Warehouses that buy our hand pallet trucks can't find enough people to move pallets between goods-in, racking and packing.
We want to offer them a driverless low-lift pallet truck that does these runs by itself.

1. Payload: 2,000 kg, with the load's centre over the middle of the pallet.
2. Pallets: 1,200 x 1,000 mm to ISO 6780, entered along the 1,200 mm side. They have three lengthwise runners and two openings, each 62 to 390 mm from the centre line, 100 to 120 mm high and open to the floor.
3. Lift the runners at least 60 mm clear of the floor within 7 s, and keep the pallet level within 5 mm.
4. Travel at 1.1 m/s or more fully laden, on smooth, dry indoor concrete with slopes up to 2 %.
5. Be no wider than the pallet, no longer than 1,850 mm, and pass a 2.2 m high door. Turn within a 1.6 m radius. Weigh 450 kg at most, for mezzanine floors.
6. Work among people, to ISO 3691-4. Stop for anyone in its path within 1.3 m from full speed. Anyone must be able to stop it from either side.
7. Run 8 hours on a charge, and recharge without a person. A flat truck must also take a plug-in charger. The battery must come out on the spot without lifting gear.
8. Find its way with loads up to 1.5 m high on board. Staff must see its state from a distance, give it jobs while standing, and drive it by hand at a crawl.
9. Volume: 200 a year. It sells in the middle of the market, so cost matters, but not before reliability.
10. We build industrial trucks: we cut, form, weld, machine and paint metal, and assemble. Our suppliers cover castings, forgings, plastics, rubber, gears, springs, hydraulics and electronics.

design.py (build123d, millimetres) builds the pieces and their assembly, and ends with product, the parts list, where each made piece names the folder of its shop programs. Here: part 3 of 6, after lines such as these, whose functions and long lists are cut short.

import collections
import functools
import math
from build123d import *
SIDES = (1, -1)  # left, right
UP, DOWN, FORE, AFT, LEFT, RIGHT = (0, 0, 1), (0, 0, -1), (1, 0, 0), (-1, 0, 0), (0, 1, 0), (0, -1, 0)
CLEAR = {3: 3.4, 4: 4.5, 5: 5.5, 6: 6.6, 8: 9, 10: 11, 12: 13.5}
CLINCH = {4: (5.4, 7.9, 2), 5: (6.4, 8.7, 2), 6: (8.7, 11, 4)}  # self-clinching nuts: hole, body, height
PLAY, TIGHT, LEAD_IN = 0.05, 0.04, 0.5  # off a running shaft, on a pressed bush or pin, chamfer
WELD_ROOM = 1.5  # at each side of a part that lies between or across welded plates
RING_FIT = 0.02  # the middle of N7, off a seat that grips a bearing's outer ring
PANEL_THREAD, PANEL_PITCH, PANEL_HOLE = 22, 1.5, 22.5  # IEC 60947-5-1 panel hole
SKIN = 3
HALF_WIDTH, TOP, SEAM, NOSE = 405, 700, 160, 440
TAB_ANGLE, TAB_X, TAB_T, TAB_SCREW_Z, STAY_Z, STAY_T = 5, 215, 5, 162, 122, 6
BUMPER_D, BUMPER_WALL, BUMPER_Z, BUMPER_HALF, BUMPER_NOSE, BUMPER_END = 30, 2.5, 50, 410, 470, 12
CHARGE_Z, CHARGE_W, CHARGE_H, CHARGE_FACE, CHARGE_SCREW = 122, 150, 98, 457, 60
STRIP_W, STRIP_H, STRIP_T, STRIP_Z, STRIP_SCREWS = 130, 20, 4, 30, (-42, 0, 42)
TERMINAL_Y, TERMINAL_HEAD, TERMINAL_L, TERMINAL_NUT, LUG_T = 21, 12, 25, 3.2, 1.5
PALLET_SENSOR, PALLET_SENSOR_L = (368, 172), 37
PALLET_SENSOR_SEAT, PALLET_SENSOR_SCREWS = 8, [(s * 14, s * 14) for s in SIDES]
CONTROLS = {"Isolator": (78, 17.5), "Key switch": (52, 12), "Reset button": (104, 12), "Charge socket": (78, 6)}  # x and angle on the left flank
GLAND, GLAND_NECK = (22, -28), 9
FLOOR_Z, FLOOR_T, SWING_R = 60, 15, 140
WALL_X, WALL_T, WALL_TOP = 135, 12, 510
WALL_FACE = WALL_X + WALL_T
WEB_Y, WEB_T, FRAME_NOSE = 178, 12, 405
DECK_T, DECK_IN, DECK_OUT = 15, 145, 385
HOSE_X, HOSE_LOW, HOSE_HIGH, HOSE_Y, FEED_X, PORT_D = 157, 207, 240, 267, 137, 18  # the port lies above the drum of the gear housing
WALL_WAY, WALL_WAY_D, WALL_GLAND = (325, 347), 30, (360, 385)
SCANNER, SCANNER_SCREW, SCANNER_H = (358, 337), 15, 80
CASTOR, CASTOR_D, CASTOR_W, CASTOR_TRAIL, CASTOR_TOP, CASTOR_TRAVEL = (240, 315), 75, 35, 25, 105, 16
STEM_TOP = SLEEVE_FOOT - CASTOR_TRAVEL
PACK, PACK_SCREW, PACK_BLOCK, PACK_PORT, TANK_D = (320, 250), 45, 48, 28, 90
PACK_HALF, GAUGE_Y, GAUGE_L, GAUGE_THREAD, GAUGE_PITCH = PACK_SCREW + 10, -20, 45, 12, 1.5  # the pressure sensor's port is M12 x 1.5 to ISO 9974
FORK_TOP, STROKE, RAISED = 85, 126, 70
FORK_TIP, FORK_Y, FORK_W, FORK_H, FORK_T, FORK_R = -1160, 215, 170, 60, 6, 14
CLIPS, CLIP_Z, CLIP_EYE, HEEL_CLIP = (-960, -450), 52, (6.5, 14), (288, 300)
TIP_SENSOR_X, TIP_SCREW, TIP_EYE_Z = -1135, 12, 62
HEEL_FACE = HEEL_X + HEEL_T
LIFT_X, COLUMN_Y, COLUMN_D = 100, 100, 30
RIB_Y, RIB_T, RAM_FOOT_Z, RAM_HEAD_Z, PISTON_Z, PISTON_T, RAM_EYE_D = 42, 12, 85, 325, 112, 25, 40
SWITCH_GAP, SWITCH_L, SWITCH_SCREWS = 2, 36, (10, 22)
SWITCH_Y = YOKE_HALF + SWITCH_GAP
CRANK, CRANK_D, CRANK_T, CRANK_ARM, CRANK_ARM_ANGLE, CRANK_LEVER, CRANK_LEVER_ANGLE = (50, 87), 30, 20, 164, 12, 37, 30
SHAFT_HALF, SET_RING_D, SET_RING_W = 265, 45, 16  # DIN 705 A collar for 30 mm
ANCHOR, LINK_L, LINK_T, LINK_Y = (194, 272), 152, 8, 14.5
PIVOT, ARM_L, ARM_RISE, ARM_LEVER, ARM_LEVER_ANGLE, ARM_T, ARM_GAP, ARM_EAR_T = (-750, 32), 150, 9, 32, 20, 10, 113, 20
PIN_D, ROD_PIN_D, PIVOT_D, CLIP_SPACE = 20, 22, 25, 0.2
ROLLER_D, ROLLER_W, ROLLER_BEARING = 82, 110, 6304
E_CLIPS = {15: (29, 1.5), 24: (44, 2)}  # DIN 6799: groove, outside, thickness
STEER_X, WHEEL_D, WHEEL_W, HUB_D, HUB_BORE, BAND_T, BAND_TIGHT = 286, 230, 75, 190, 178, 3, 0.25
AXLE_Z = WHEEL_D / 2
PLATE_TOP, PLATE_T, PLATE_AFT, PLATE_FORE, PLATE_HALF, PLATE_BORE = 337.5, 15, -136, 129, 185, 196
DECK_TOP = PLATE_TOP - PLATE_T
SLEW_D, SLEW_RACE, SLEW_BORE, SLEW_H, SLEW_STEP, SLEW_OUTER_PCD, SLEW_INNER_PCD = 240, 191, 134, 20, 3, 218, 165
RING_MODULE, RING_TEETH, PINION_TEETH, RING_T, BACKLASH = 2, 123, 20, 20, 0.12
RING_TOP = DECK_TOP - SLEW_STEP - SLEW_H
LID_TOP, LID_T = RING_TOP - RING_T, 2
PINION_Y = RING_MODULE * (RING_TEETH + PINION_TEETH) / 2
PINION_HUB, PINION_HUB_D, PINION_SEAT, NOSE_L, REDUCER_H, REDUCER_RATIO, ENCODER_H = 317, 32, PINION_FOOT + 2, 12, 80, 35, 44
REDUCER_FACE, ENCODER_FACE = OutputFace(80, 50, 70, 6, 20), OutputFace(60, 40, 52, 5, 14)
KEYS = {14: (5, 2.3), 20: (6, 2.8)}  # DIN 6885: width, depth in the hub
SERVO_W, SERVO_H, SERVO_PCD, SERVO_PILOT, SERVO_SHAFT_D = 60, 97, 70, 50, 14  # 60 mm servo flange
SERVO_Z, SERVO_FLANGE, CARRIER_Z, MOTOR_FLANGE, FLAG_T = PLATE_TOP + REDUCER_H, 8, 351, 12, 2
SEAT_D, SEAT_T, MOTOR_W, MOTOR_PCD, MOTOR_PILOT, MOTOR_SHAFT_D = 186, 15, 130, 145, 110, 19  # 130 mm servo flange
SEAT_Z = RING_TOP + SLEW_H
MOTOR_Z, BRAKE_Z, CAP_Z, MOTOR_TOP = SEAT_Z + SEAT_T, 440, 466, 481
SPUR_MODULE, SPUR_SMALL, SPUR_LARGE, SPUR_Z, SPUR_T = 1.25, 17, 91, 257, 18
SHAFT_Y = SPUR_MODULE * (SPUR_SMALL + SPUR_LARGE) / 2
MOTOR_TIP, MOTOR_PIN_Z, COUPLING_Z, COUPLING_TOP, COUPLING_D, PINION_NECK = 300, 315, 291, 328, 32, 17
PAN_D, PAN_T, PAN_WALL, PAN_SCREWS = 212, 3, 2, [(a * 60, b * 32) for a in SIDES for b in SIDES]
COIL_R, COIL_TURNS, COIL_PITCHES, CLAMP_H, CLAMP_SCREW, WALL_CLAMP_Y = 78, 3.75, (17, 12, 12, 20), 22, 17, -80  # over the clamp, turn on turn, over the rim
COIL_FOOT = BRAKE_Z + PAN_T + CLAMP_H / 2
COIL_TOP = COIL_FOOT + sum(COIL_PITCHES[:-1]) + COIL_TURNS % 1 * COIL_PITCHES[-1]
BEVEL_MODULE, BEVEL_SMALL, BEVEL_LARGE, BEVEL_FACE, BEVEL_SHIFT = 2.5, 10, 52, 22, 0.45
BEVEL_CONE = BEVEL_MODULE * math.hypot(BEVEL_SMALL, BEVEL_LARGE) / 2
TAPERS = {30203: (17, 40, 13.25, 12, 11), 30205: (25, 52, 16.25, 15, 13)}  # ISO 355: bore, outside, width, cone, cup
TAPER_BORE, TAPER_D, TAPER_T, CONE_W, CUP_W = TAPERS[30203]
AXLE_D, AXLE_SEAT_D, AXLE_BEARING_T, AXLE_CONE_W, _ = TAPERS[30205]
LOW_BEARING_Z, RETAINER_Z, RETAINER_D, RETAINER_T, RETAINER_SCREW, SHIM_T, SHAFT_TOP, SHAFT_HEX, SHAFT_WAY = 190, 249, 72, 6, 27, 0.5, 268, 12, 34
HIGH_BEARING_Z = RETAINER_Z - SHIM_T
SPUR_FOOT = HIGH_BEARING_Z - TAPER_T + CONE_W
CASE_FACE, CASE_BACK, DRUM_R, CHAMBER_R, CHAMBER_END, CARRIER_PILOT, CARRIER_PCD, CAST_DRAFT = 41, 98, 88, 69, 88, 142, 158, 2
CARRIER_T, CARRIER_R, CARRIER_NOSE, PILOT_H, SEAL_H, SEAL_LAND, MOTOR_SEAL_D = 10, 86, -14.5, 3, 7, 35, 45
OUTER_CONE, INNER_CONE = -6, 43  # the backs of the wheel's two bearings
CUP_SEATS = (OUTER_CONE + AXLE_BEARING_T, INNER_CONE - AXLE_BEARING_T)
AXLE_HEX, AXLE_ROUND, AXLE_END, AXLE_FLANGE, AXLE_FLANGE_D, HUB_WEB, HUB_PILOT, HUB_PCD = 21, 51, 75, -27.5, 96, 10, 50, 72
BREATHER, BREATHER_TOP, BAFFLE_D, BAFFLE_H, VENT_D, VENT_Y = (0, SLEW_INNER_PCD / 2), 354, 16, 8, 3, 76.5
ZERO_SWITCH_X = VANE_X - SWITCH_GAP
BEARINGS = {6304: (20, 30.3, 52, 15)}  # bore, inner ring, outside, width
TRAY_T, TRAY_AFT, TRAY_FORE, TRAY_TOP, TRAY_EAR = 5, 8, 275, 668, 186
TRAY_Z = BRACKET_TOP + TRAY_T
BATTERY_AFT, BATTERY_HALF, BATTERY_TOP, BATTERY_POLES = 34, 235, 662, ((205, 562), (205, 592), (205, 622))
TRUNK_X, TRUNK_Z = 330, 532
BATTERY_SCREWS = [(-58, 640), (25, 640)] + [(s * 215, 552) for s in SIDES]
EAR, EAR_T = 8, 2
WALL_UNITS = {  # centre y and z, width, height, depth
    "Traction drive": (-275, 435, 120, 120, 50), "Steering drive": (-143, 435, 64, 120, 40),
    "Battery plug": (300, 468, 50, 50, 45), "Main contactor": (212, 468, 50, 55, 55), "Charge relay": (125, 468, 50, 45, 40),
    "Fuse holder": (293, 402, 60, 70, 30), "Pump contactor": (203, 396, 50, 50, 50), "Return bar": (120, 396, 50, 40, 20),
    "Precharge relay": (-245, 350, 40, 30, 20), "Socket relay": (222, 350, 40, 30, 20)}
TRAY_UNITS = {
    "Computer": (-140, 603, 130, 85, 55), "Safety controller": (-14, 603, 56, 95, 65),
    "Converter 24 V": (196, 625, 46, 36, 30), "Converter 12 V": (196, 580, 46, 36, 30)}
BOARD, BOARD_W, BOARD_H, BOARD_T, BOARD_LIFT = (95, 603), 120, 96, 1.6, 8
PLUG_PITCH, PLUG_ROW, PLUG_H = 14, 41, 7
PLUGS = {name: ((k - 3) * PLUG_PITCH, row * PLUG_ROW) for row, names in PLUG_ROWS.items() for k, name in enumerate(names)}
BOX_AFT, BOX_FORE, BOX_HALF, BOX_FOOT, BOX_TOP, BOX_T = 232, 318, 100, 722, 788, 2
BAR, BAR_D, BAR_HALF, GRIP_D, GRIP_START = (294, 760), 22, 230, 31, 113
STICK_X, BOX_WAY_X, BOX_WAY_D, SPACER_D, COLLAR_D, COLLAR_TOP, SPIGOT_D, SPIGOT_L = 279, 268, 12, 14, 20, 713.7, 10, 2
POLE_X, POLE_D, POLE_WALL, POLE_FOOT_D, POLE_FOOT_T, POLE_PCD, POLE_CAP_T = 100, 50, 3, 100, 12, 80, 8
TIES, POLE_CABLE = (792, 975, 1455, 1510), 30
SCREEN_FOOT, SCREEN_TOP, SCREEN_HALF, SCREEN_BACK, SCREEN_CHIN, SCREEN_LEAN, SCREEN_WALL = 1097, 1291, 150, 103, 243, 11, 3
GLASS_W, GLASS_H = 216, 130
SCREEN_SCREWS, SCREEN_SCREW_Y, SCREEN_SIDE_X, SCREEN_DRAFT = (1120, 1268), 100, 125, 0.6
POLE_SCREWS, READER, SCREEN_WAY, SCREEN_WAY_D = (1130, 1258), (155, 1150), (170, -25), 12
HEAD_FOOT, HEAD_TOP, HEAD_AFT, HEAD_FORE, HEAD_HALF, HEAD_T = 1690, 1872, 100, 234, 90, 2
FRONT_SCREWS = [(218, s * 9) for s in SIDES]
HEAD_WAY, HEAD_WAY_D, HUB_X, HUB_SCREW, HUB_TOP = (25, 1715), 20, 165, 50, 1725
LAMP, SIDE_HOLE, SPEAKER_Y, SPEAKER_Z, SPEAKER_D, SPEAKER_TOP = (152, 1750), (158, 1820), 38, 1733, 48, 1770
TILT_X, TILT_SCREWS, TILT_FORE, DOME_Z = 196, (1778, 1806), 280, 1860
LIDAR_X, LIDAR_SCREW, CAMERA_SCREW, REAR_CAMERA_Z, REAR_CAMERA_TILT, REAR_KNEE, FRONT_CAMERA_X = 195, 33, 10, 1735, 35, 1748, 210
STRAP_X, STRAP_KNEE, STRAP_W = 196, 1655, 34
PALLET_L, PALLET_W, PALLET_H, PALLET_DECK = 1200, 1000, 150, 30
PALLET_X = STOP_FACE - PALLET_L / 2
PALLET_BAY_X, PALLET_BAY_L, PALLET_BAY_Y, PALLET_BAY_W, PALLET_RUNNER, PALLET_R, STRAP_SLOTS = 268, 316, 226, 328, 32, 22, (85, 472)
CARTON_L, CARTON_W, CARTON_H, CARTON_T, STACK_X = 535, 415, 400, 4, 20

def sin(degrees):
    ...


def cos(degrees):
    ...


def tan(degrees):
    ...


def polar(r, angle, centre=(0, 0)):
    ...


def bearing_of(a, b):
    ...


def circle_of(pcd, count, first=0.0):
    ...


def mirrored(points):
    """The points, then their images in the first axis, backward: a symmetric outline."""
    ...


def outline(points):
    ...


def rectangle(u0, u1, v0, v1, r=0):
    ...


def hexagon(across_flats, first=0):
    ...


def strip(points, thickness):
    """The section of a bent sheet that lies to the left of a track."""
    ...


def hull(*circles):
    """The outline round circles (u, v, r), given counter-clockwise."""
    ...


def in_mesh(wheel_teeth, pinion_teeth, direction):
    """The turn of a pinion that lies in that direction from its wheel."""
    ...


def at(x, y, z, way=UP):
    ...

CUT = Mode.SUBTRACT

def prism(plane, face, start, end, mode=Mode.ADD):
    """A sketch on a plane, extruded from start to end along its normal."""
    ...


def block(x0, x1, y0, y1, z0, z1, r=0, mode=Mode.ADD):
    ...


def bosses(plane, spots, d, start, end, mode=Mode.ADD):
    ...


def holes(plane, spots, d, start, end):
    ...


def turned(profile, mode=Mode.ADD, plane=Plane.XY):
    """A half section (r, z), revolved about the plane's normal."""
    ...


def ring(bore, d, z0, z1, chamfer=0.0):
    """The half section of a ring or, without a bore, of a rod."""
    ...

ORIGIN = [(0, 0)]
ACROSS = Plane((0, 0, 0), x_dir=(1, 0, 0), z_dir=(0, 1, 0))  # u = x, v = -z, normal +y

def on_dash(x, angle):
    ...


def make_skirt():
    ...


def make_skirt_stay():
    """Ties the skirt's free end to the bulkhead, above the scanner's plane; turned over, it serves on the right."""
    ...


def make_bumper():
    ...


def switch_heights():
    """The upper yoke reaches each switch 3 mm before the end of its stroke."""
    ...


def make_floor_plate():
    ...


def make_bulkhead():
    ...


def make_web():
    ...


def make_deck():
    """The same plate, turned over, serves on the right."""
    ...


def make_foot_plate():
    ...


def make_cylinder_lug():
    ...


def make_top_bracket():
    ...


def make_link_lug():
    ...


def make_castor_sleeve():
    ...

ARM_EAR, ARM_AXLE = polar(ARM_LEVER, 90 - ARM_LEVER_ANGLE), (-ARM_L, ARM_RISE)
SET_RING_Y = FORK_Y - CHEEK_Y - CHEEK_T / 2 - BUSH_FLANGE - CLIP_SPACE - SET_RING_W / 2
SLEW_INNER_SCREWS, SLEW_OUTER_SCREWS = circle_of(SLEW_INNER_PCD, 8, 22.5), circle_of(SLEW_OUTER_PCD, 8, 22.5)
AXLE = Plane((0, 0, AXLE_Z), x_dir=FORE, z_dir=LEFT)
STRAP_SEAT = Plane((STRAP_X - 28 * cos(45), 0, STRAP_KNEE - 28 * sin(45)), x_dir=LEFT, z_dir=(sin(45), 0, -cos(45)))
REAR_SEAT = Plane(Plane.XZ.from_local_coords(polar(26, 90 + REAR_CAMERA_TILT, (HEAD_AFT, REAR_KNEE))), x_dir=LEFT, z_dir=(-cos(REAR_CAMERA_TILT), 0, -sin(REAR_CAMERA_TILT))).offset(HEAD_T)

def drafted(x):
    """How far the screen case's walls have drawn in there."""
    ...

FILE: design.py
def make_camera_bracket():
    """Tilts the fork camera down, so that it sees the fork tips and the pallet's pockets."""
    knee = (HEAD_AFT, REAR_KNEE)
    with BuildPart() as bracket:
        prism(Plane.XZ, strip([(HEAD_AFT, REAR_CAMERA_Z - 8), (*knee, 2 * HEAD_T), polar(38, 90 + REAR_CAMERA_TILT, knee)], HEAD_T), -STRAP_W / 2, STRAP_W / 2)
        holes(Plane.YZ, [(s * CAMERA_SCREW, REAR_CAMERA_Z) for s in SIDES], CLINCH[4][0], HEAD_AFT - HEAD_T, HEAD_AFT)
        holes(REAR_SEAT, [(s * CAMERA_SCREW, 0) for s in SIDES], CLEAR[4], -HEAD_T, 0)
    return bracket.part


def make_camera_strap():
    with BuildPart() as strap:
        prism(Plane.XZ, strip([(HEAD_FORE - 6, HEAD_FOOT), (STRAP_X - HEAD_T, HEAD_FOOT, 2 * HEAD_T), (STRAP_X - HEAD_T, STRAP_KNEE + HEAD_T * tan(22.5), HEAD_T),
                               polar(40, 225, (STRAP_X - HEAD_T, STRAP_KNEE + HEAD_T * tan(22.5)))], HEAD_T), -STRAP_W / 2, STRAP_W / 2)
        holes(Plane.XY, FRONT_SCREWS, CLEAR[4], HEAD_FOOT - HEAD_T, HEAD_FOOT)
        holes(STRAP_SEAT, [(s * CAMERA_SCREW, 0) for s in SIDES], CLEAR[4], -2 * HEAD_T, HEAD_T)
    return strap.part


# ---------------------------------------------------------------- standard parts

SOCKET = {3: 2.5, 4: 3, 5: 4, 6: 5, 8: 6, 10: 8, 12: 10}
CAP_HEAD = {3: 5.5, 4: 7, 5: 8.5, 6: 10, 8: 13, 10: 16, 12: 18}
BUTTON_HEAD = {3: (5.7, 1.65), 4: (7.6, 2.2), 5: (9.5, 2.75), 6: (10.5, 3.3), 8: (14, 4.4)}
WIDE_WASHER = {5: (5.5, 18, 2), 6: (6.6, 22, 2), 8: (9, 28, 3), 10: (11, 34, 3)}  # ISO 7094


@functools.cache
def screw(standard, d, length):
    r, tip = d / 2, [(0, -length), (d / 2 - LEAD_IN, -length), (d / 2, LEAD_IN - length)]
    with BuildPart() as part:
        if standard == "ISO4762":
            turned(tip + [(r, 0), (CAP_HEAD[d] / 2, 0), (CAP_HEAD[d] / 2, 0.9 * d), (CAP_HEAD[d] / 2 - 0.1 * d, d), (0, d)])
            prism(Plane.XY, hexagon(SOCKET[d]), 0.45 * d, d, CUT)
        elif standard == "ISO7380":
            head, high = BUTTON_HEAD[d]
            turned(tip + [(r, 0), (head / 2, 0), (head / 2, 0.15 * high), (0.45 * head, 0.4 * high), (0.38 * d, high), (0, high)])
            prism(Plane.XY, hexagon(0.6 * d), 0.4 * high, high, CUT)
        elif standard == "ISO10642":
            turned(tip + [(r, -0.62 * d), (1.12 * d, 0), (0, 0)])
            prism(Plane.XY, hexagon(0.6 * d), -0.4 * d, 0, CUT)
        else:
            turned(tip + [(r, 0), (0, 0)])
            prism(Plane.XY, hexagon(d / 2), -d / 2, 0, CUT)
    return part.part


def tube(bore, d, z0, z1):
    with BuildPart() as part:
        turned(ring(bore, d, z0, z1))
    return part.part


def nut(d, across_flats, height):
    with BuildPart() as part:
        prism(Plane.XY, hexagon(across_flats), 0, height)
        holes(Plane.XY, ORIGIN, d, 0, height)
    return part.part


def washer(d):
    return tube(*WIDE_WASHER[d][:2], 0, WIDE_WASHER[d][2])


def inner_ring(size):
    return tube(*BEARINGS[size][:2], 0, BEARINGS[size][3])


def outer_ring(size):
    return tube(BEARINGS[size][1] + 0.4, BEARINGS[size][2], 0, BEARINGS[size][3])


def taper_cone(size):
    """With its rollers; the cup's broad face lies at z = 0."""
    bore, d, width, cone, _ = TAPERS[size]
    race, low = (bore + d) / 4 - 0.05, width - cone
    return revolved((bore / 2, low), (race + low / 4, low), (race + width / 4, width), (bore / 2, width))


def taper_cup(size):
    bore, d, _, _, cup = TAPERS[size]
    return revolved(((bore + d) / 4, 0), (d / 2, 0), (d / 2, cup), ((bore + d + cup) / 4, cup))


def wrapped_bush(bore, seat, length):
    """Chamfered at both ends, to enter its seat."""
    return revolved(*ring(bore, seat + TIGHT, -length / 2, length / 2, LEAD_IN))


def flanged_bush(bore, seat, length, flange_d, flange):
    """The flange stands on z = 0, the sleeve points down."""
    r, inside, end = (seat + TIGHT) / 2, (bore + PLAY) / 2, flange - length
    return revolved((inside, end), (r - LEAD_IN, end), (r, end + LEAD_IN), (r, 0), (flange_d / 2, 0), (flange_d / 2, flange), (inside + LEAD_IN, flange), (inside, flange - LEAD_IN))


def lip_seal(shaft, d):
    """Its back lies on z = 0, its lip looks up at the oil."""
    r = shaft / 2
    return revolved((r, 4), (r + 2.5, 0), (d / 2, 0), (d / 2, SEAL_H), (d / 2 - 1.5, SEAL_H), (d / 2 - 1.5, 2), (r + 3, 2), (r + 2, 6), (r, 5))


def oil_plug():
    return revolved((0, -9), (6, -9), (6, 0), (8.5, 0), (8.5, 3), (0, 3))


def breather():
    """Its pipe is screwed into the ring gear with sealant, and rises through a spare hole of the slewing ring."""
    foot = LID_TOP + BAFFLE_H + 3
    return revolved((2, foot), (3.5, foot), (4, foot + LEAD_IN), (4, MOTOR_Z), (7, MOTOR_Z), (7, BREATHER_TOP, 2), (0, BREATHER_TOP), (0, BREATHER_TOP - 4), (2, BREATHER_TOP - 4))


def set_ring():
    with BuildPart() as part:
        turned(ring(CRANK_D, SET_RING_D, -SET_RING_W / 2, SET_RING_W / 2, 1))
        holes(Plane.YZ, ORIGIN, 8, 0, SET_RING_D)
    return part.part


def cable_clamp():
    """Stands on z = 0; the cables run along x, and the screw lies toward +y."""
    with BuildPart() as part:
        prism(Plane.YZ, outline([(-12, 0), (CLAMP_SCREW + 6, 0), (CLAMP_SCREW + 6, 5), (11, 5), (11, CLAMP_H, 9), (-12, CLAMP_H, 9)]), -9, 9)
        holes(Plane.YZ, [(0, CLAMP_H / 2)], 18.5, -9, 9)
        holes(Plane.XY, [(0, CLAMP_SCREW)], CLEAR[5], 0, 5)
    return part.part


def clinch_nut(d):
    hole, body, height = CLINCH[d]
    return revolved((d / 2, -0.9), (hole / 2, -0.9), (hole / 2, 0), (body / 2, 0), (body / 2, height), (d / 2, height))


def e_clip(groove):
    d, thickness = E_CLIPS[groove]
    with BuildPart() as part:
        turned(ring(groove, d, 0, thickness))
        prism(Plane.XY, outline(mirrored([(0, 0.42 * groove), (0.3 * groove, 0.42 * groove), (d, 0.5 * d)])), 0, thickness, CUT)
    return part.part


def spring_pin(d, length):
    """As it sits, squeezed to its hole."""
    return tube(0.6 * d, d, -length / 2, length / 2)


def standoff():
    with BuildPart() as part:
        prism(Plane.XY, hexagon(5.5), 0, BOARD_LIFT)
        bosses(Plane.XY, ORIGIN, 3, -TRAY_T, 0)
        holes(Plane.XY, ORIGIN, 3, 2, BOARD_LIFT)
    return part.part


# ---------------------------------------------------------------- bought units, drawn to their outsides

def revolved(*profile):
    with BuildPart() as part:
        turned(list(profile))
    return part.part


def panel_part(profile, neck=13, bore=0):
    """A round unit whose threaded neck passes through a panel at z = 0."""
    return revolved((bore / 2, -neck), (PANEL_THREAD / 2, -neck), (PANEL_THREAD / 2, 0), *profile)


def stop_button():
    return revolved((0, -42), (10.5, -42), (10.5, -14), (PANEL_THREAD / 2, -14), (PANEL_THREAD / 2, 0), (15, 0), (15, 7), (9, 9), (9, 15), (20, 17), (20, 28, 7), (0, 31))


def lamp():
    return panel_part([(23, 0), (23, 12), (26, 14), (26, 70, 22), (0, 70)])


def jog_stick():
    return panel_part([(14, 0), (14, 2), (7, 4), (6, 20), (3.5, 42, 3), (0, 42)], 11)


def key_switch():
    return panel_part([(14, 0), (14, 3), (11, 9), (11, 16, 2), (0, 16)], 30)


def isolator():
    with BuildPart() as part:
        add(panel_part([(26, 0), (26, 22, 4), (18, 22), (18, 28), (0, 28)]))
        block(-22, 22, -5, 5, 28, 42, 4)
    return part.part


def grommet(hole, wall, sleeve=0):
    """Its lip lies under z = 0, its barb over z = wall; a sleeve keeps the cable from kinking."""
    r, lip = hole / 2, hole / 2 + 2
    return revolved((r - 2, -2 - sleeve), *([(r - 1, -2 - sleeve), (lip + 4, -2), (lip + 4, 0)] if sleeve else [(lip, -2, 1), (lip, 0)]), (r, 0), (r, wall), (r + 0.8, wall), (r - 0.5, wall + 3), (r - 2, wall + 3))


def gland():
    return panel_part([(14, 0), (14, 6), (12, 6), (12, 10), (14, 10), (14, 32, 6), (8.5, 32)], GLAND_NECK, 17)


def panel_box(u, v, high, r):
    with BuildPart() as part:
        block(-u / 2, u / 2, -v / 2, v / 2, 0, high, r)
        fillet(part.faces().sort_by(Axis.Z)[-1].edges(), r / 2)
        bosses(Plane.XY, ORIGIN, PANEL_THREAD, -13, 0)
    return part.part


def pallet_sensor():
    """Screwed on from outside; its plug lies in the neck and passes the wall's hole."""
    body = panel_box(44, 44, PALLET_SENSOR_L, 12)
    with BuildPart() as part:
        add(body)
        holes(Plane.XY, PALLET_SENSOR_SCREWS, CLEAR[4], 0, PALLET_SENSOR_SEAT)
        holes(Plane.XY, PALLET_SENSOR_SCREWS, 8, PALLET_SENSOR_SEAT, PALLET_SENSOR_L)
    return part.part


def pressure_sensor():
    with BuildPart() as part:
        turned([(0, -10), (GAUGE_THREAD / 2, -10), (GAUGE_THREAD / 2, 0), (9, 0), (9, GAUGE_L - 10), (6, GAUGE_L - 10), (6, GAUGE_L), (0, GAUGE_L)])
        prism(Plane.XY, hexagon(19), 0, 9)
    return part.part

def eared_unit(width, height, depth):
    """A cased electrical unit on two screw ears; the larger ones have cooling ribs."""
    with BuildPart() as part:
        block(-width / 2, width / 2, -height / 2, height / 2, 0, depth, 3)
        block(-width / 2 - EAR - 6, width / 2 + EAR + 6, -10, 10, 0, EAR_T, 3)
        holes(Plane.XY, [(s * (width / 2 + EAR), 0) for s in SIDES], CLEAR[5], 0, EAR_T)
        for z in range(10, depth - 8, 8) if width > 60 and height > 60 else ():
            for s in SIDES:
                block(-width, width, s * (height / 2 - 8), s * height, z, z + 4, mode=CUT)
    return part.part


def battery():
    with BuildPart() as part:
        prism(Plane.XZ, rectangle(BATTERY_AFT, TRAY_FORE - 2, TRAY_Z, BATTERY_TOP, 8), -BATTERY_HALF, BATTERY_HALF)
        bosses(Plane.YZ, BATTERY_SCREWS, 24, TRAY_FORE - 2, TRAY_FORE)
        holes(Plane.YZ, BATTERY_SCREWS, 8, TRAY_FORE - 14, TRAY_FORE)
        bosses(Plane.YZ, BATTERY_POLES, 20, BATTERY_AFT - 10, BATTERY_AFT)
        for s in SIDES:  # a grip for each hand
            prism(Plane.YZ, rectangle(s * 110 - 55, s * 110 + 55, TRAY_Z + 50, TRAY_Z + 85, 12), BATTERY_AFT, BATTERY_AFT + 28, CUT)
            block(BATTERY_AFT + 6, BATTERY_AFT + 28, s * 110 - 43, s * 110 + 43, TRAY_Z + 80, TRAY_Z + 105, mode=CUT)
    return part.part


def scanner():
    """Its window runs all round, above the plinth."""
    with BuildPart() as part:
        turned([(0, 0), (28, 0), (28, 9), (22, 9), (27, 38), (27, 41), (0, 41)])
        prism(Plane.XY, Rot(0, 0, 45) * rectangle(-28, 28, -28, 28, 6), 41, SCANNER_H)
        holes(Plane.XY, [(s * SCANNER_SCREW, 0) for s in SIDES], 5, 0, 12)
    return part.part


def proximity_switch():
    with BuildPart() as part:
        block(0, SWITCH_L, -8, 8, 0, 14, 2)
        holes(Plane.XY, [(x, 0) for x in SWITCH_SCREWS], CLEAR[4], 0, 14)
    return part.part


def tip_sensor():
    under = FORK_TOP - FORK_T
    with BuildPart() as part:
        block(TIP_SENSOR_X - 14, TIP_SENSOR_X + 14, -18, 18, under - 28, under, 3)
        bosses(Plane.YZ, [(0, TIP_EYE_Z)], 12, TIP_SENSOR_X - 19, TIP_SENSOR_X)
        holes(Plane.XY, [(TIP_SENSOR_X, s * TIP_SCREW) for s in SIDES], 4, under - 8, under)
    return part.part


def cable_clip():
    """Stands on y = 0; the cable runs along x."""
    with BuildPart() as part:
        prism(Plane.YZ, outline([(0, -8), (0, 12), (2.5, 20), (16, 20, 3), (16, -8, 3)]), -8, 8)
        holes(Plane.YZ, [CLIP_EYE], 5, -8, 8)
        holes(ACROSS, ORIGIN, 6, 0, 12)
    return part.part


def cross_eye(z):
    reach = RIB_Y - RIB_T / 2 - WELD_ROOM
    bosses(Plane.XZ, [(0, z)], RAM_EYE_D, -reach, reach)
    holes(Plane.XZ, [(0, z)], PIN_D, -reach, reach)
    holes(Plane.YZ, [(0, z)], 8, -RAM_EYE_D, 0)


def cylinder_barrel():
    with BuildPart() as part:
        turned([(0, RAM_FOOT_Z + 12), (26, RAM_FOOT_Z + 12), (30, RAM_FOOT_Z + 18), (30, 290), (17.55, 290), (17.55, PISTON_Z + PISTON_T + STROKE), (25, PISTON_Z + PISTON_T + STROKE), (25, PISTON_Z), (0, PISTON_Z)])
        bosses(Plane.YZ, [(0, RAM_FOOT_Z)], PORT_D, 14, FEED_X - LIFT_X + 8)
        bosses(Plane.XY, [(FEED_X - LIFT_X, 0)], 12, RAM_FOOT_Z, HOSE_LOW)
        bosses(Plane.YZ, [(0, HOSE_LOW)], PORT_D, 27, HOSE_X - LIFT_X + 8)
        bosses(Plane.XZ, [(HOSE_X - LIFT_X, HOSE_LOW)], 15, -18, 0)
        cross_eye(RAM_FOOT_Z)
    return part.part


def cylinder_rod():
    with BuildPart() as part:
        turned([(0, PISTON_Z), (24.95, PISTON_Z), (24.95, PISTON_Z + PISTON_T), (17.5, PISTON_Z + PISTON_T), (17.5, RAM_HEAD_Z - 12), (0, RAM_HEAD_Z - 12)])
        cross_eye(RAM_HEAD_Z)
    return part.part


def power_pack():
    """Tank below the deck, valve block on it, motor on top."""
    half = PACK_HALF
    with BuildPart() as part:
        turned([(0, -125), (TANK_D / 2, -125, 10), (TANK_D / 2, 190), (38, 198), (0, 198)])
        block(-half, half, -half, half, 0, PACK_BLOCK, 4)
        bosses(Plane.XZ, [(0, PACK_BLOCK / 2)], 34, -half - 42, -half)
        bosses(Plane.YZ, [(HOSE_Y - PACK[1], PACK_PORT)], 18, -half - 10, -half)
        holes(Plane.YZ, [(GAUGE_Y, PACK_PORT)], GAUGE_THREAD, -half, 13 - half)
        holes(Plane.XY, [(a * PACK_SCREW, b * PACK_SCREW) for a in SIDES for b in SIDES], CLEAR[8], 0, PACK_BLOCK)
    return part.part


def castor_stem():
    return revolved((0, 80), (9, 80), (9, 84), (6, 84), (6, 92), (30, 92), (30, CASTOR_TOP), (14.5, CASTOR_TOP), (14.5, STEM_TOP), (6, STEM_TOP), (6, STEM_TOP + 20), (0, STEM_TOP + 20))


def castor_fork():
    inside, axle = CASTOR_W / 2 + 0.5, (-CASTOR_TRAIL, CASTOR_D / 2)
    with BuildPart() as part:
        prism(Plane.XZ, outline([(18, 91), (-32, 91), (axle[0] - 16, axle[1] - 12, 11), (axle[0] + 10, axle[1] - 12, 11)]), -inside - 4, inside + 4)
        block(-60, 60, -inside, inside, 0, 84.1, mode=CUT)
        bosses(Plane.XY, ORIGIN, 58, 84.1, 91.9)
        holes(Plane.XY, ORIGIN, 12.1, 80, 95)
        bosses(Plane.XZ, [axle], 12, -inside - 6, inside + 6)
    return part.part


def tyre(bore, d, width, edge):
    return revolved((bore / 2, -width / 2), (d / 2, -width / 2, edge), (d / 2, width / 2, edge), (bore / 2, width / 2))


def load_roller():
    half, seat, depth = ROLLER_W / 2, (BEARINGS[ROLLER_BEARING][2] - RING_FIT) / 2, BEARINGS[ROLLER_BEARING][3]
    return revolved((seat, -half), (ROLLER_D / 2, -half, 3), (ROLLER_D / 2, half, 3), (seat, half), (seat, half - depth), (22.5, half - depth), (22.5, depth - half), (seat, depth - half))


def slewing_outer():
    race, middle, pilot = SLEW_RACE / 2, RING_TOP + 11.5, (PLATE_BORE - 0.1) / 2
    with BuildPart() as part:
        turned([(race, DECK_TOP - SLEW_H), (SLEW_D / 2, DECK_TOP - SLEW_H), (SLEW_D / 2, DECK_TOP), (pilot, DECK_TOP), (pilot, DECK_TOP + PILOT_H), (race, DECK_TOP + PILOT_H), (race, middle + 4), (race + 4, middle), (race, middle - 4)])
        holes(Plane.XY, SLEW_OUTER_SCREWS, 8, RING_TOP, DECK_TOP)
    return part.part


def slewing_inner():
    race, middle = SLEW_RACE / 2 - 0.1, RING_TOP + 11.5
    with BuildPart() as part:
        turned([(SLEW_BORE / 2, RING_TOP), (race, RING_TOP), (race, middle - 4), (race + 4, middle), (race, middle + 4), (race, SEAT_Z), (SLEW_BORE / 2, SEAT_Z)])
        holes(Plane.XY, circle_of(SLEW_INNER_PCD, 16), CLEAR[8], RING_TOP, SEAT_Z)
    return part.part


def servo_case(width, pcd, pilot, screw_d, z0, z1, flange, shaft_d, rotor_d):
    half = width / 2
    with BuildPart() as part:
        block(-half, half, -half, half, z0, z1, width / 11)
        holes(Plane.XY, circle_of(pcd * 1.15, 4, 45), pcd * 0.15 + 2.2 * screw_d, z0 + flange, z1)
        bosses(Plane.XY, ORIGIN, pilot - PLAY, z0 - PILOT_H, z0)
        holes(Plane.XY, circle_of(pcd, 4, 45), CLEAR[screw_d], z0, z0 + flange)
        holes(Plane.XY, ORIGIN, shaft_d + 0.1, z0 - PILOT_H, z1)
        holes(Plane.XY, ORIGIN, rotor_d + 1, z0 + flange, z1 - flange)
    return part.part


def traction_motor():
    case = servo_case(MOTOR_W, MOTOR_PCD, MOTOR_PILOT, 8, MOTOR_Z, BRAKE_Z, MOTOR_FLANGE, MOTOR_SHAFT_D, 76)
    with BuildPart() as part:
        add(case)
        holes(Plane.XY, PAN_SCREWS, 4, BRAKE_Z - 10, BRAKE_Z)
    return part.part


def traction_rotor():
    with BuildPart() as part:
        bosses(Plane.XY, ORIGIN, MOTOR_SHAFT_D - 0.02, MOTOR_TIP, CAP_Z + 4)
        bosses(Plane.XY, ORIGIN, 76, MOTOR_Z + MOTOR_FLANGE + 0.2, BRAKE_Z - MOTOR_FLANGE - 0.2)
        bosses(Plane.XY, ORIGIN, 88, BRAKE_Z + 0.3, BRAKE_Z + 6)
        holes(Plane.XZ, [(0, MOTOR_PIN_Z)], 6, -20, 20)
    return part.part


def output_face(face, top):
    """The round case of reducer or encoder, with its pilot and four threads."""
    bosses(Plane.XY, ORIGIN, face.d, PLATE_TOP, top)
    bosses(Plane.XY, ORIGIN, face.pilot - PLAY, PLATE_TOP - NOSE_L, PLATE_TOP)
    holes(Plane.XY, circle_of(face.pcd, 4, 45), face.screw, PLATE_TOP, PLATE_TOP + 12)
    holes(Plane.XY, ORIGIN, face.shaft + 5.1, PLATE_TOP - NOSE_L, CARRIER_Z)
    holes(Plane.XY, ORIGIN, 40, CARRIER_Z - 0.2, CARRIER_Z + 16.2)


def reducer_case():
    with BuildPart() as part:
        output_face(REDUCER_FACE, SERVO_Z)
        holes(Plane.XY, circle_of(SERVO_PCD, 4, 45), 5, SERVO_Z - 14, SERVO_Z)
        holes(Plane.XY, ORIGIN, SERVO_PILOT, SERVO_Z - PILOT_H - 0.5, SERVO_Z)
        holes(Plane.XY, ORIGIN, 28.1, CARRIER_Z, SERVO_Z - 7.8)
        holes(Plane.XY, ORIGIN, 24.1, CARRIER_Z, SERVO_Z)
    return part.part


def encoder_case():
    with BuildPart() as part:
        output_face(ENCODER_FACE, PLATE_TOP + ENCODER_H)
    return part.part


def output_shaft(face):
    r, neck, end, (key, depth) = face.shaft / 2 - 0.01, face.shaft / 2 + 2.5, PINION_SEAT + 0.5, KEYS[face.shaft]
    with BuildPart() as part:
        turned([(0, end), (r, end), (r, PINION_HUB), (neck, PINION_HUB), (neck, CARRIER_Z), (19.5, CARRIER_Z), (19.5, CARRIER_Z + 16), (6.2, CARRIER_Z + 16), (6.2, CARRIER_Z + 4), (0, CARRIER_Z + 4)])
        block(4, r + depth - 0.3, 0.02 - key / 2, key / 2 - 0.02, end + 2, PINION_HUB - 2)
        holes(Plane.XY, ORIGIN, face.screw, end, end + 14)
    return part.part


def reducer_input():
    r, (key, depth) = SERVO_SHAFT_D / 2, KEYS[SERVO_SHAFT_D]
    with BuildPart() as part:
        turned([(0, CARRIER_Z + 4.2), (6, CARRIER_Z + 4.2), (6, CARRIER_Z + 16.4), (14, CARRIER_Z + 16.4), (14, SERVO_Z - 8), (12, SERVO_Z - 8), (12, SERVO_Z - 4), (r, SERVO_Z - 4), (r, SERVO_Z - 26), (0, SERVO_Z - 26)])
        block(0, r + depth, -key / 2, key / 2, SERVO_Z - 26, SERVO_Z, mode=CUT)
    return part.part


def steering_rotor():
    key, depth = KEYS[SERVO_SHAFT_D]
    with BuildPart() as part:
        bosses(Plane.XY, ORIGIN, SERVO_SHAFT_D - 0.02, SERVO_Z - 25, SERVO_Z + SERVO_H - 1)
        bosses(Plane.XY, ORIGIN, 34, SERVO_Z + SERVO_FLANGE + 0.2, SERVO_Z + SERVO_H - SERVO_FLANGE - 0.2)
        block(4, SERVO_SHAFT_D / 2 + depth - 0.3, 0.02 - key / 2, key / 2 - 0.02, SERVO_Z - 23, SERVO_Z - 6)
    return part.part


class Bevel:
    """One gear of the bevel pair, about z. Its apex lies at that height, and it lies above the apex (way 1) or below."""

    def __init__(self, teeth, mate, shift, apex, way):
        self.teeth, self.shift, self.apex, self.way = teeth, shift, apex, way
        self.angle = math.degrees(math.atan(teeth / mate))
        self.tip, self.root = (1 + shift) * BEVEL_MODULE, (shift - 1.2) * BEVEL_MODULE

    def point(self, inward, height):
        """(r, z) so far in from the heel and so high over the pitch cone; heights shrink toward the apex."""
        share = 1 - inward / BEVEL_CONE
        return share * (BEVEL_CONE * sin(self.angle) + height * cos(self.angle)), self.apex + self.way * share * (BEVEL_CONE * cos(self.angle) - height * sin(self.angle))

    def cut_teeth(self, first):
        """20 degree involute gaps, from that angle on."""
        pitch_r = BEVEL_CONE * tan(self.angle)
        base_r, thick = pitch_r * cos(20), BEVEL_MODULE * (math.pi / 2 + 2 * self.shift * tan(20)) - BACKLASH / 2

        def flank(inward, height, side):
            r, slant = pitch_r + height, math.acos(min(base_r / (pitch_r + height), 1))
            turn = (math.pi * BEVEL_MODULE - thick) / (2 * pitch_r) - tan(20) + math.radians(20) + math.tan(slant) - slant
            x, z = self.point(inward, r * math.cos(turn) - pitch_r)
            return Vector(x, side * (1 - inward / BEVEL_CONE) * r * math.sin(turn), z)

        def section(inward):
            low, crest = max(self.root, base_r - pitch_r), self.point(inward, self.tip + 3)
            heights = [low + (self.tip + 0.15 - low) * f for f in (0, 0.08, 0.3, 0.65, 1)]
            rising, falling = ([flank(inward, h, s) for h in heights[::s]] for s in SIDES)
            floor = [falling[-1], *[flank(inward, self.root, s) for s in (-1, 1) if self.root < low], rising[0]]
            roof = [rising[-1], Vector(crest[0], 0, crest[1]), falling[0]]
            return Wire([Edge.make_spline(rising), *map(Edge.make_line, roof, roof[1:]), Edge.make_spline(falling), *map(Edge.make_line, floor, floor[1:])])

        gap = Solid.make_loft([section(-1.5), section(BEVEL_FACE + 1.5)], ruled=True)
        add([gap.rotate(Axis.Z, first + k * 360 / self.teeth) for k in range(self.teeth)], mode=CUT)


def bevel_pinion():
    """The shim on its collar sets its distance from the axle."""
    gear = Bevel(BEVEL_SMALL, BEVEL_LARGE, BEVEL_SHIFT, AXLE_Z, 1)
    collar, seat, journal = LOW_BEARING_Z + TAPER_T - CONE_W - SHIM_T, SPUR_FOOT - 0.5, TAPER_BORE / 2 + 0.005
    toe, neck = gear.point(BEVEL_FACE, gear.root - 1), gear.point(0, gear.root - 0.4)
    with BuildPart() as part:
        turned([(0, toe[1]), toe, gear.point(BEVEL_FACE, gear.tip), gear.point(0, gear.tip), neck, (neck[0], collar - 6), (12, collar - 3), (12, collar), (journal, collar), (journal, seat), (0, seat)])
        gear.cut_teeth(-90 + 180 / BEVEL_SMALL)
        prism(Plane.XY, hexagon(SHAFT_HEX), seat, SHAFT_TOP)
        holes(Plane.XY, ORIGIN, 6, SHAFT_TOP - 16, SHAFT_TOP)
    return part.part


def crown_wheel():
    """The shim behind its hub sets the backlash."""
    gear = Bevel(BEVEL_LARGE, BEVEL_SMALL, -BEVEL_SHIFT, SHAFT_Y, -1)
    hub, back, bore = INNER_CONE + SHIM_T, CASE_FACE + PILOT_H + 1, AXLE_D / 2 + 0.015
    heel, web = gear.point(0, gear.root - 4), gear.point(BEVEL_FACE, gear.root - 3)
    with BuildPart() as part:
        turned([(bore, hub), (18, hub), (18, back), (heel[0] - 1.5, back), heel, gear.point(0, gear.tip), gear.point(BEVEL_FACE, gear.tip), web, (20, web[1]), (20, AXLE_END + 0.5),
                (0, AXLE_END + 0.5), (0, AXLE_ROUND + 1.5), (bore, AXLE_ROUND + 1.5)])
        gear.cut_teeth(-90)
        prism(Plane.XY, hexagon(AXLE_HEX + 0.1), hub, AXLE_END + 1, CUT)
    return part.part


def display():
    with BuildPart() as part:
        block(-GLASS_W / 2, GLASS_W / 2, -GLASS_H / 2, GLASS_H / 2, -SCREEN_WALL, -0.5, 2)
        block(-GLASS_W / 2 - 10, GLASS_W / 2 + 10, -GLASS_H / 2 - 5, GLASS_H / 2 + 5, -SCREEN_WALL - 16, -SCREEN_WALL, 4)
    return part.part


def depth_camera():
    with BuildPart() as part:
        block(-60, 60, -14, 14, 0, 27, 8)
        holes(Plane.XY, [(u, 0) for u in (-38, 12, 38)], 11, 25.5, 27)
        holes(Plane.XY, [(s * CAMERA_SCREW, 0) for s in SIDES], 4, 0, 8)
    return part.part


def front_camera():
    with BuildPart() as part:
        block(-14, 14, -24, 24, 0, 36, 3)
        block(-7, 7, -LIDAR_SCREW - 6, LIDAR_SCREW + 6, 0, 3, 3)
        bosses(Plane.YZ, [(0, 20)], 20, 14, 22)
        holes(Plane.XY, [(0, s * LIDAR_SCREW) for s in SIDES], CLEAR[4], 0, 3)
    return part.part


def dome_camera():
    with BuildPart() as part:
        turned([(0, 0), (17, 0), (17, 14), (28, 14, 8), (28, 62, 22), (0, 62)])
        holes(Plane.XY, [(s * CAMERA_SCREW, 0) for s in SIDES], 4, 0, 8)
    return part.part


def lidar():
    with BuildPart() as part:
        turned([(0, 0), (LIDAR_SCREW + 6, 0), (LIDAR_SCREW + 6, 3), (28, 3), (27, 12), (19, 20), (18, 60, 6), (0, 60)])
        holes(Plane.XY, [(0, s * LIDAR_SCREW) for s in SIDES], CLEAR[4], 0, 3)
    return part.part


def head_hub():
    with BuildPart() as part:
        block(HUB_X - 22, HUB_X + 22, -HUB_SCREW - 8, HUB_SCREW + 8, HEAD_FOOT + SKIN, HUB_TOP, 4)
        block(HUB_X - 22, HUB_X + 22, 8 - HUB_SCREW, HUB_SCREW - 8, HEAD_FOOT, HEAD_FOOT + 10, mode=CUT)
        holes(Plane.XY, [(HUB_X, s * HUB_SCREW) for s in SIDES], 4, HEAD_FOOT, HEAD_FOOT + 12)
    return part.part


def cable_tie():
    with BuildPart() as part:
        prism(Plane.XY, hull((0, 0, POLE_D / 2 + 1.4), (-POLE_CABLE, 0, 11.4)), -4.5, 4.5)
        block(-5, 5, -POLE_D / 2 - 6, -POLE_D / 2, -6, 6)
        prism(Plane.XY, hull((0, 0, POLE_D / 2), (-POLE_CABLE, 0, 10)), -6, 6, CUT)
    return part.part


def pallet():
    """Three runners, to ISO 6780; the underside of its deck lies at z = 0."""
    x, y, foot = PALLET_L / 2, PALLET_W / 2, PALLET_DECK - PALLET_H
    with BuildPart() as part:
        block(-x, x, -y, y, foot, PALLET_DECK, PALLET_R)
        for s in SIDES:
            prism(Plane.YZ, Pos(s * PALLET_BAY_Y, 0) * rectangle(-PALLET_BAY_W / 2, PALLET_BAY_W / 2, 2 * foot, 0, PALLET_R), -x, x, CUT)
        fillet(part.edges().filter_by(lambda e: abs(e.center().X) > x - 1 and abs(e.center().Y) < y - 2 * PALLET_R and foot < e.center().Z < 1), 14)
        for s in SIDES:
            prism(Plane.XZ, Pos(s * PALLET_BAY_X, 0) * rectangle(-PALLET_BAY_L / 2, PALLET_BAY_L / 2, foot + PALLET_RUNNER, 0, 10), -y, y, CUT)
            for u in (side * slot for side in SIDES for slot in STRAP_SLOTS):
                block(u - 7, u + 7, s * (y - 10), s * y, 3, 23, mode=CUT)
        with BuildSketch(Plane.XY.offset(foot)):  # drain holes in the outer runners
            with GridLocations(2 * PALLET_BAY_X, 2 * PALLET_BAY_Y + PALLET_BAY_W + 110, 2, 2), GridLocations(56, 72, 5, 2):
                Circle(8)
        extrude(amount=PALLET_RUNNER, mode=CUT)
        with BuildSketch(Plane.XY.offset(PALLET_DECK)):
            with GridLocations(96, 94, 12, 2), GridLocations(1, PALLET_W - 188, 1, 2):
                Rectangle(50, 28)
            with GridLocations(PALLET_L - 84, 66, 2, 11):
                Rectangle(34, 34)
        extrude(amount=-PALLET_DECK / 2, mode=CUT)
    return part.part


def carton():
    x, y = CARTON_L / 2 - 1.5 - CARTON_T, CARTON_W / 2 - 1.5 - CARTON_T
    with BuildPart() as part:
        block(1.5 - CARTON_L / 2, CARTON_L / 2 - 1.5, 1.5 - CARTON_W / 2, CARTON_W / 2 - 1.5, 0, CARTON_H)
        chamfer(part.edges(), 3)
        block(-x, x, -y, y, CARTON_T, CARTON_H - CARTON_T, mode=CUT)
        block(-x, x, -1.5, 1.5, CARTON_H - CARTON_T, CARTON_H, mode=CUT)
    return part.part



def meet(a, ra, b, rb):
    """Where circles round a and b cross, to the right of the way from a to b."""
    d = math.dist(a, b)
    return polar(ra, bearing_of(a, b) - math.degrees(math.acos((ra ** 2 + d ** 2 - rb ** 2) / (2 * ra * d))), a)


def crank_turn(lift):
    centre = (CRANK[0], CRANK[1] + lift)
    return bearing_of(centre, meet(centre, CRANK_ARM, ANCHOR, LINK_L)) - CRANK_ARM_ANGLE


def in_side_view(spot, y, angle=0.0):
    return Pos(spot[0], y, spot[1]) * Rot(0, -angle, 0)


CRANK_AT, PIVOT_AT = (CRANK[0], CRANK[1] + RAISED), (PIVOT[0], PIVOT[1] + RAISED)
END_AT = meet(CRANK_AT, CRANK_ARM, ANCHOR, LINK_L)
CRANK_TURN = crank_turn(RAISED)
TOE_AT = polar(CRANK_LEVER, CRANK_LEVER_ANGLE - 90 + CRANK_TURN, CRANK_AT)
ARM_TURN = math.degrees(math.asin((PIVOT_AT[1] - ROLLER_D / 2) / math.hypot(*ARM_AXLE)) + math.atan(ARM_RISE / ARM_L))
EAR_AT = polar(ARM_LEVER, 90 - ARM_LEVER_ANGLE + ARM_TURN, PIVOT_AT)
ROLLER_AT = polar(math.hypot(*ARM_AXLE), bearing_of((0, 0), ARM_AXLE) + ARM_TURN, PIVOT_AT)
ROD_L = math.dist(EAR_AT, TOE_AT)  # set by screwing the clevis in or out

COUNT = {}


def many(name, piece, places):
    COUNT[name] = len(places)
    return [place * piece for place in places]


def every(*names):
    return [f"{name}-{k + 1}" for name in names for k in range(COUNT.get(name, 1))]


def half(s, *names):
    """The left (1) or the right (-1) copies."""
    return [copy for name in names for copy in (every(name)[:COUNT[name] // 2] if s > 0 else every(name)[COUNT[name] // 2:])]


def lead(d, colour, *points, bend=3.3):
    """A cable through corner points, rounded to so many diameters.

    A body's name fastens the points after it to that body; from one body to the next the cable hangs in a free bow.
    """
    body, spots, through = "frame", [], []
    for p in points:
        if isinstance(p, str):
            body = p
        else:
            spots.append((body, Vector(p)))
    ways = [(b[1] - a[1]).normalized() for a, b in zip(spots, spots[1:])]
    for (behind, _), (body, here), (beyond, _), before, after in zip(spots, spots[1:], spots[2:], ways, ways[1:]):
        reach = max(bend * d * tan(before.get_angle(after) / 2), d)
        through += [[body, here - before * reach, before]] * (behind == body) + [[body, here + after * reach, after]] * (beyond == body)
    through = [[*spots[0], ways[0]], *through, [*spots[-1], ways[-1]]]
    return {"d": d, "finish": f"{colour} rubber", "through": [[body, tuple(spot), tuple(way)] for body, spot, way in through]}


def terminal(name, across=0, up=0):
    y, z, _, _, depth = {**WALL_UNITS, **TRAY_UNITS}[name]
    return ((WALL_FACE if name in WALL_UNITS else TRAY_FORE + TRAY_T) + depth, y + across, z + up)


def plug(name):
    return (TRAY_FORE + TRAY_T + BOARD_LIFT + BOARD_T + PLUG_H, BOARD[0] + PLUGS[name][0], BOARD[1] + PLUGS[name][1])


def out_of(point, x):
    """The first points of a lead that leaves a terminal forward."""
    return point, (x, *point[1:])


def into(point, x):
    return out_of(point, x)[::-1]


def jumper(d, colour, a, b, x=None):
    x = x or max(a[0], b[0]) + 3.6 * d
    return lead(d, colour, *out_of(a, x), *into(b, x))


def harness(s, place, end, x=TRUNK_X):
    """From the lift bay through the bulkhead and under the tray to a plug on its front; place counts the leads side by side."""
    y, x = s * (WALL_WAY[0] + 3.2 * place), x + 3.2 * place * s
    return (112, y, WALL_WAY[1]), (208, y, WALL_WAY[1]), (208, y, TRUNK_Z), (min(x, TRUNK_X + 10), y, TRUNK_Z), (x, end[1], TRUNK_Z), *into(end, x)


def along_wall(z):
    """From left to right, between the bulkhead and the room that the motor's coil takes."""
    return (225, 115, z), (165, 55, z), (165, -45, z), (222, -108, z)


def behind(name, depth):
    """A point so far inside one of the controls on the flank."""
    return tuple((on_dash(*CONTROLS[name]) * Pos(0, 0, -depth)).position)


def jog_way(y):
    """Up through the cover and the handle's grommet to the jog stick."""
    return (300, y, 698), (BOX_WAY_X, y, 698), (BOX_WAY_X, y, 748), (STICK_X, y, 765), (STICK_X, y, BOX_TOP - 11)


def motor_lead(d, colour, offset, *rest):
    """Out of the motor's cap, through the clamp on the pan, up the coil, and through the clamp on the bulkhead to the drive."""
    r, steps, through = COIL_R + offset, round(COIL_TURNS * 8), []
    for k in range(-3, steps + 1):
        angle, out = 45 * k - 90, min(k + 1, 0) * (r - 55) / 2
        spot = (*polar(r + out, angle, (STEER_X, 0)), COIL_FOOT + sum(COIL_PITCHES[step // 8] for step in range(k)) / 8)
        through.append(["drive unit" if k < steps / 2 else "frame", spot, (*polar(1, angle + (70 if out else 90)), 0)])
    x = WALL_FACE + CLAMP_H / 2 - offset
    return {"d": d, "finish": f"{colour} rubber", "through": through + lead(d, colour, (x, WALL_CLAMP_Y + 9, COIL_TOP), (x, 2 * WALL_CLAMP_Y - offset, COIL_TOP), *rest)["through"]}


if __name__ == "__main__":
    HERE, ON_Y = Pos(), Rot(-90, 0, 0)  # ON_Y lays a piece's z along +y
    FORKS, STEER = Pos(0, 0, RAISED), Pos(STEER_X, 0, 0)
    ON_AXLE = STEER * AXLE.location
    fork = [FORKS * Pos(0, s * FORK_Y, 0) for s in SIDES]
    crank = [in_side_view(CRANK_AT, s * FORK_Y, CRANK_TURN) for s in SIDES]
    link = [in_side_view(END_AT, s * FORK_Y, bearing_of(END_AT, ANCHOR)) for s in SIDES]
    arm = [in_side_view(PIVOT_AT, s * FORK_Y, ARM_TURN) for s in SIDES]
    axle = [a * Pos(ARM_AXLE[0], 0, ARM_AXLE[1]) for a in arm]
    rod = [in_side_view(EAR_AT, s * FORK_Y, bearing_of(EAR_AT, TOE_AT)) for s in SIDES]
    castor = [Pos(CASTOR[0], s * CASTOR[1], 0) for s in SIDES]
    link_pins = [p * Pos(x, 0, 0) for p in link for x in (0, LINK_L)]
    ram_pins = [Pos(LIFT_X, 0, RAM_FOOT_Z), Pos(LIFT_X, 0, RAM_HEAD_Z + RAISED)]
    columns = [Pos(LIFT_X, s * COLUMN_Y, (WALL_TOP + FLOOR_Z) / 2) for s in SIDES]
    pinion = [STEER * Pos(0, s * PINION_Y, 0) * Rot(0, 0, in_mesh(RING_TEETH, PINION_TEETH, s * 90)) for s in SIDES]
    reducer, upright = STEER * Pos(0, -PINION_Y, 0), STEER * Pos(0, SHAFT_Y, 0)
    rotor = STEER * Rot(0, 0, in_mesh(SPUR_LARGE, SPUR_SMALL, -90))
    switches = [Location(Plane((WALL_X, -SWITCH_Y, z), x_dir=RIGHT, z_dir=AFT)) for z in switch_heights()]
    zero_switch = STEER * Pos(ZERO_SWITCH_X, 0, PLATE_TOP) * Rot(0, 0, 180)
    on_wall, on_tray = Plane.YZ.offset(WALL_FACE).location, Plane.YZ.offset(TRAY_FORE + TRAY_T).location
    strips = [Plane.YZ.offset(CHARGE_FACE + 1).location * Pos(0, CHARGE_Z + s * STRIP_Z) for s in SIDES]
    pallet_sensors = [Location(Plane((0, s * PALLET_SENSOR[0], PALLET_SENSOR[1]), x_dir=RIGHT, z_dir=AFT)) for s in SIDES]
    lamps = [at(LAMP[0], s * HEAD_HALF, LAMP[1], (0, s, 0)) for s in SIDES]
    reader, stick = Pos(READER[0], drafted(READER[0]) - SCREEN_HALF, READER[1]) * Rot(0, 0, SCREEN_DRAFT) * Plane.XZ.location, Pos(STICK_X, 0, BOX_TOP)
    bar_ends = [at(BAR[0], 0, BAR[1], (0, s, 0)) for s in SIDES]
    rear_camera, controls = REAR_SEAT.location, {name: on_dash(*spot) for name, spot in CONTROLS.items()}
    terminals = [at(CHARGE_FACE + 1 - STRIP_T, TERMINAL_Y, CHARGE_Z + s * STRIP_Z, AFT) for s in SIDES]
    lug_z = CHARGE_FACE + 1 - STRIP_T - NOSE + 1 + TERMINAL_NUT

    clamps = [STEER * Pos(0, -COIL_R, BRAKE_Z + PAN_T) * Rot(0, 0, 180), Location(Plane((WALL_FACE, WALL_CLAMP_Y, COIL_TOP), x_dir=RIGHT, z_dir=FORE))]
    axle_cups = [ON_AXLE * at(0, 0, CUP_SEATS[0], DOWN), ON_AXLE * at(0, 0, CUP_SEATS[1])]  # back to back
    dome = Plane.YZ.offset(TILT_FORE).location * Pos(0, DOME_Z)
    saddles = [p * Pos(x, s * (FORK_W / 2 - FORK_T), CLIP_Z) * Rot(0, 0, 90 + s * 90) for p, s in zip(fork, SIDES) for x in CLIPS]
    heel_saddles = [FORKS * Location(Plane((HEEL_FACE, s * HEEL_CLIP[0], HEEL_CLIP[1]), x_dir=(0, 0, -s), z_dir=(0, -s, 0))) for s in SIDES]
    tapers = [upright * at(0, 0, LOW_BEARING_Z), upright * at(0, 0, HIGH_BEARING_Z, DOWN)]  # face to face
    set_rings = [in_side_view(CRANK_AT, s * SET_RING_Y) for s in SIDES]
    gauge = at(PACK[0] - PACK_HALF, PACK[1] + GAUGE_Y, DECK_TOP + PACK_PORT, AFT)
    load = Pos(PALLET_X, 0, FORK_TOP + RAISED)
    panel_nut, ram_clip, shaft_r = nut(PANEL_THREAD, 27, 5), e_clip(15), (CRANK_D - PLAY) / 2

    def inside(place, wall):
        return place * Pos(0, 0, -wall) * Rot(180, 0, 0)

    def clips(places, y):
        return [p * Location(Plane((0, s * y, 0), x_dir=FORE, z_dir=(0, s, 0))) for p in places for s in SIDES]

    def unit(name):
        y, z, *size = {**WALL_UNITS, **TRAY_UNITS}[name]
        return (on_wall if name in WALL_UNITS else on_tray) * Pos(y, z) * eared_unit(*size)

    def on(place, spots, z, way=UP):
        return [place * at(u, v, z, way) for u, v in spots]

    def pair(gap):
        return [(s * gap, 0) for s in SIDES]

    cap, button, sunk, grub = (functools.partial(screw, standard) for standard in ("ISO4762", "ISO7380", "ISO10642", "ISO4026"))

    assembly = Compound(children=[
        HERE * make_floor_plate(),  # Floor plate-1
        HERE * make_bulkhead(),  # Bulkhead-1
        HERE * make_foot_plate(),  # Foot plate-1
        HERE * make_top_bracket(),  # Top bracket-1
        *many("Cylinder lug", make_cylinder_lug(), [Pos(0, s * RIB_Y, 0) for s in SIDES]),  # Cylinder lug
        *many("Web", make_web(), [Pos(0, s * WEB_Y, 0) for s in SIDES]),  # Web
        *many("Deck", make_deck(), [Pos(0, 0, DECK_TOP - DECK_T / 2) * Rot(turn, 0, 0) for turn in (0, 180)]),  # Deck
        *many("Link lug", make_link_lug(), [Pos(0, s * FORK_Y, 0) for s in SIDES]),  # Link lug
        *many("Castor sleeve", make_castor_sleeve(), castor),  # Castor sleeve
        HERE * make_skirt(),  # Skirt-1
        *many("Skirt stay", make_skirt_stay(), [Pos(0, 0, STAY_Z) * Rot(turn, 0, 0) for turn in (0, 180)]),  # Skirt stay
        *many("Skirt nut", clinch_nut(5), [at(NOSE - SKIN - 0.95, s * CHARGE_SCREW, CHARGE_Z, AFT) for s in SIDES]),  # Skirt nut
        *many("Wall grommet", grommet(WALL_WAY_D, WALL_T), [at(WALL_X, s * WALL_WAY[0], WALL_WAY[1], FORE) for s in SIDES]),  # Wall grommet
        at(WALL_FACE, *WALL_GLAND, FORE) * gland(),  # Wall gland-1
        Pos(0, 0, BUMPER_Z) * make_bumper(),  # Bumper-1
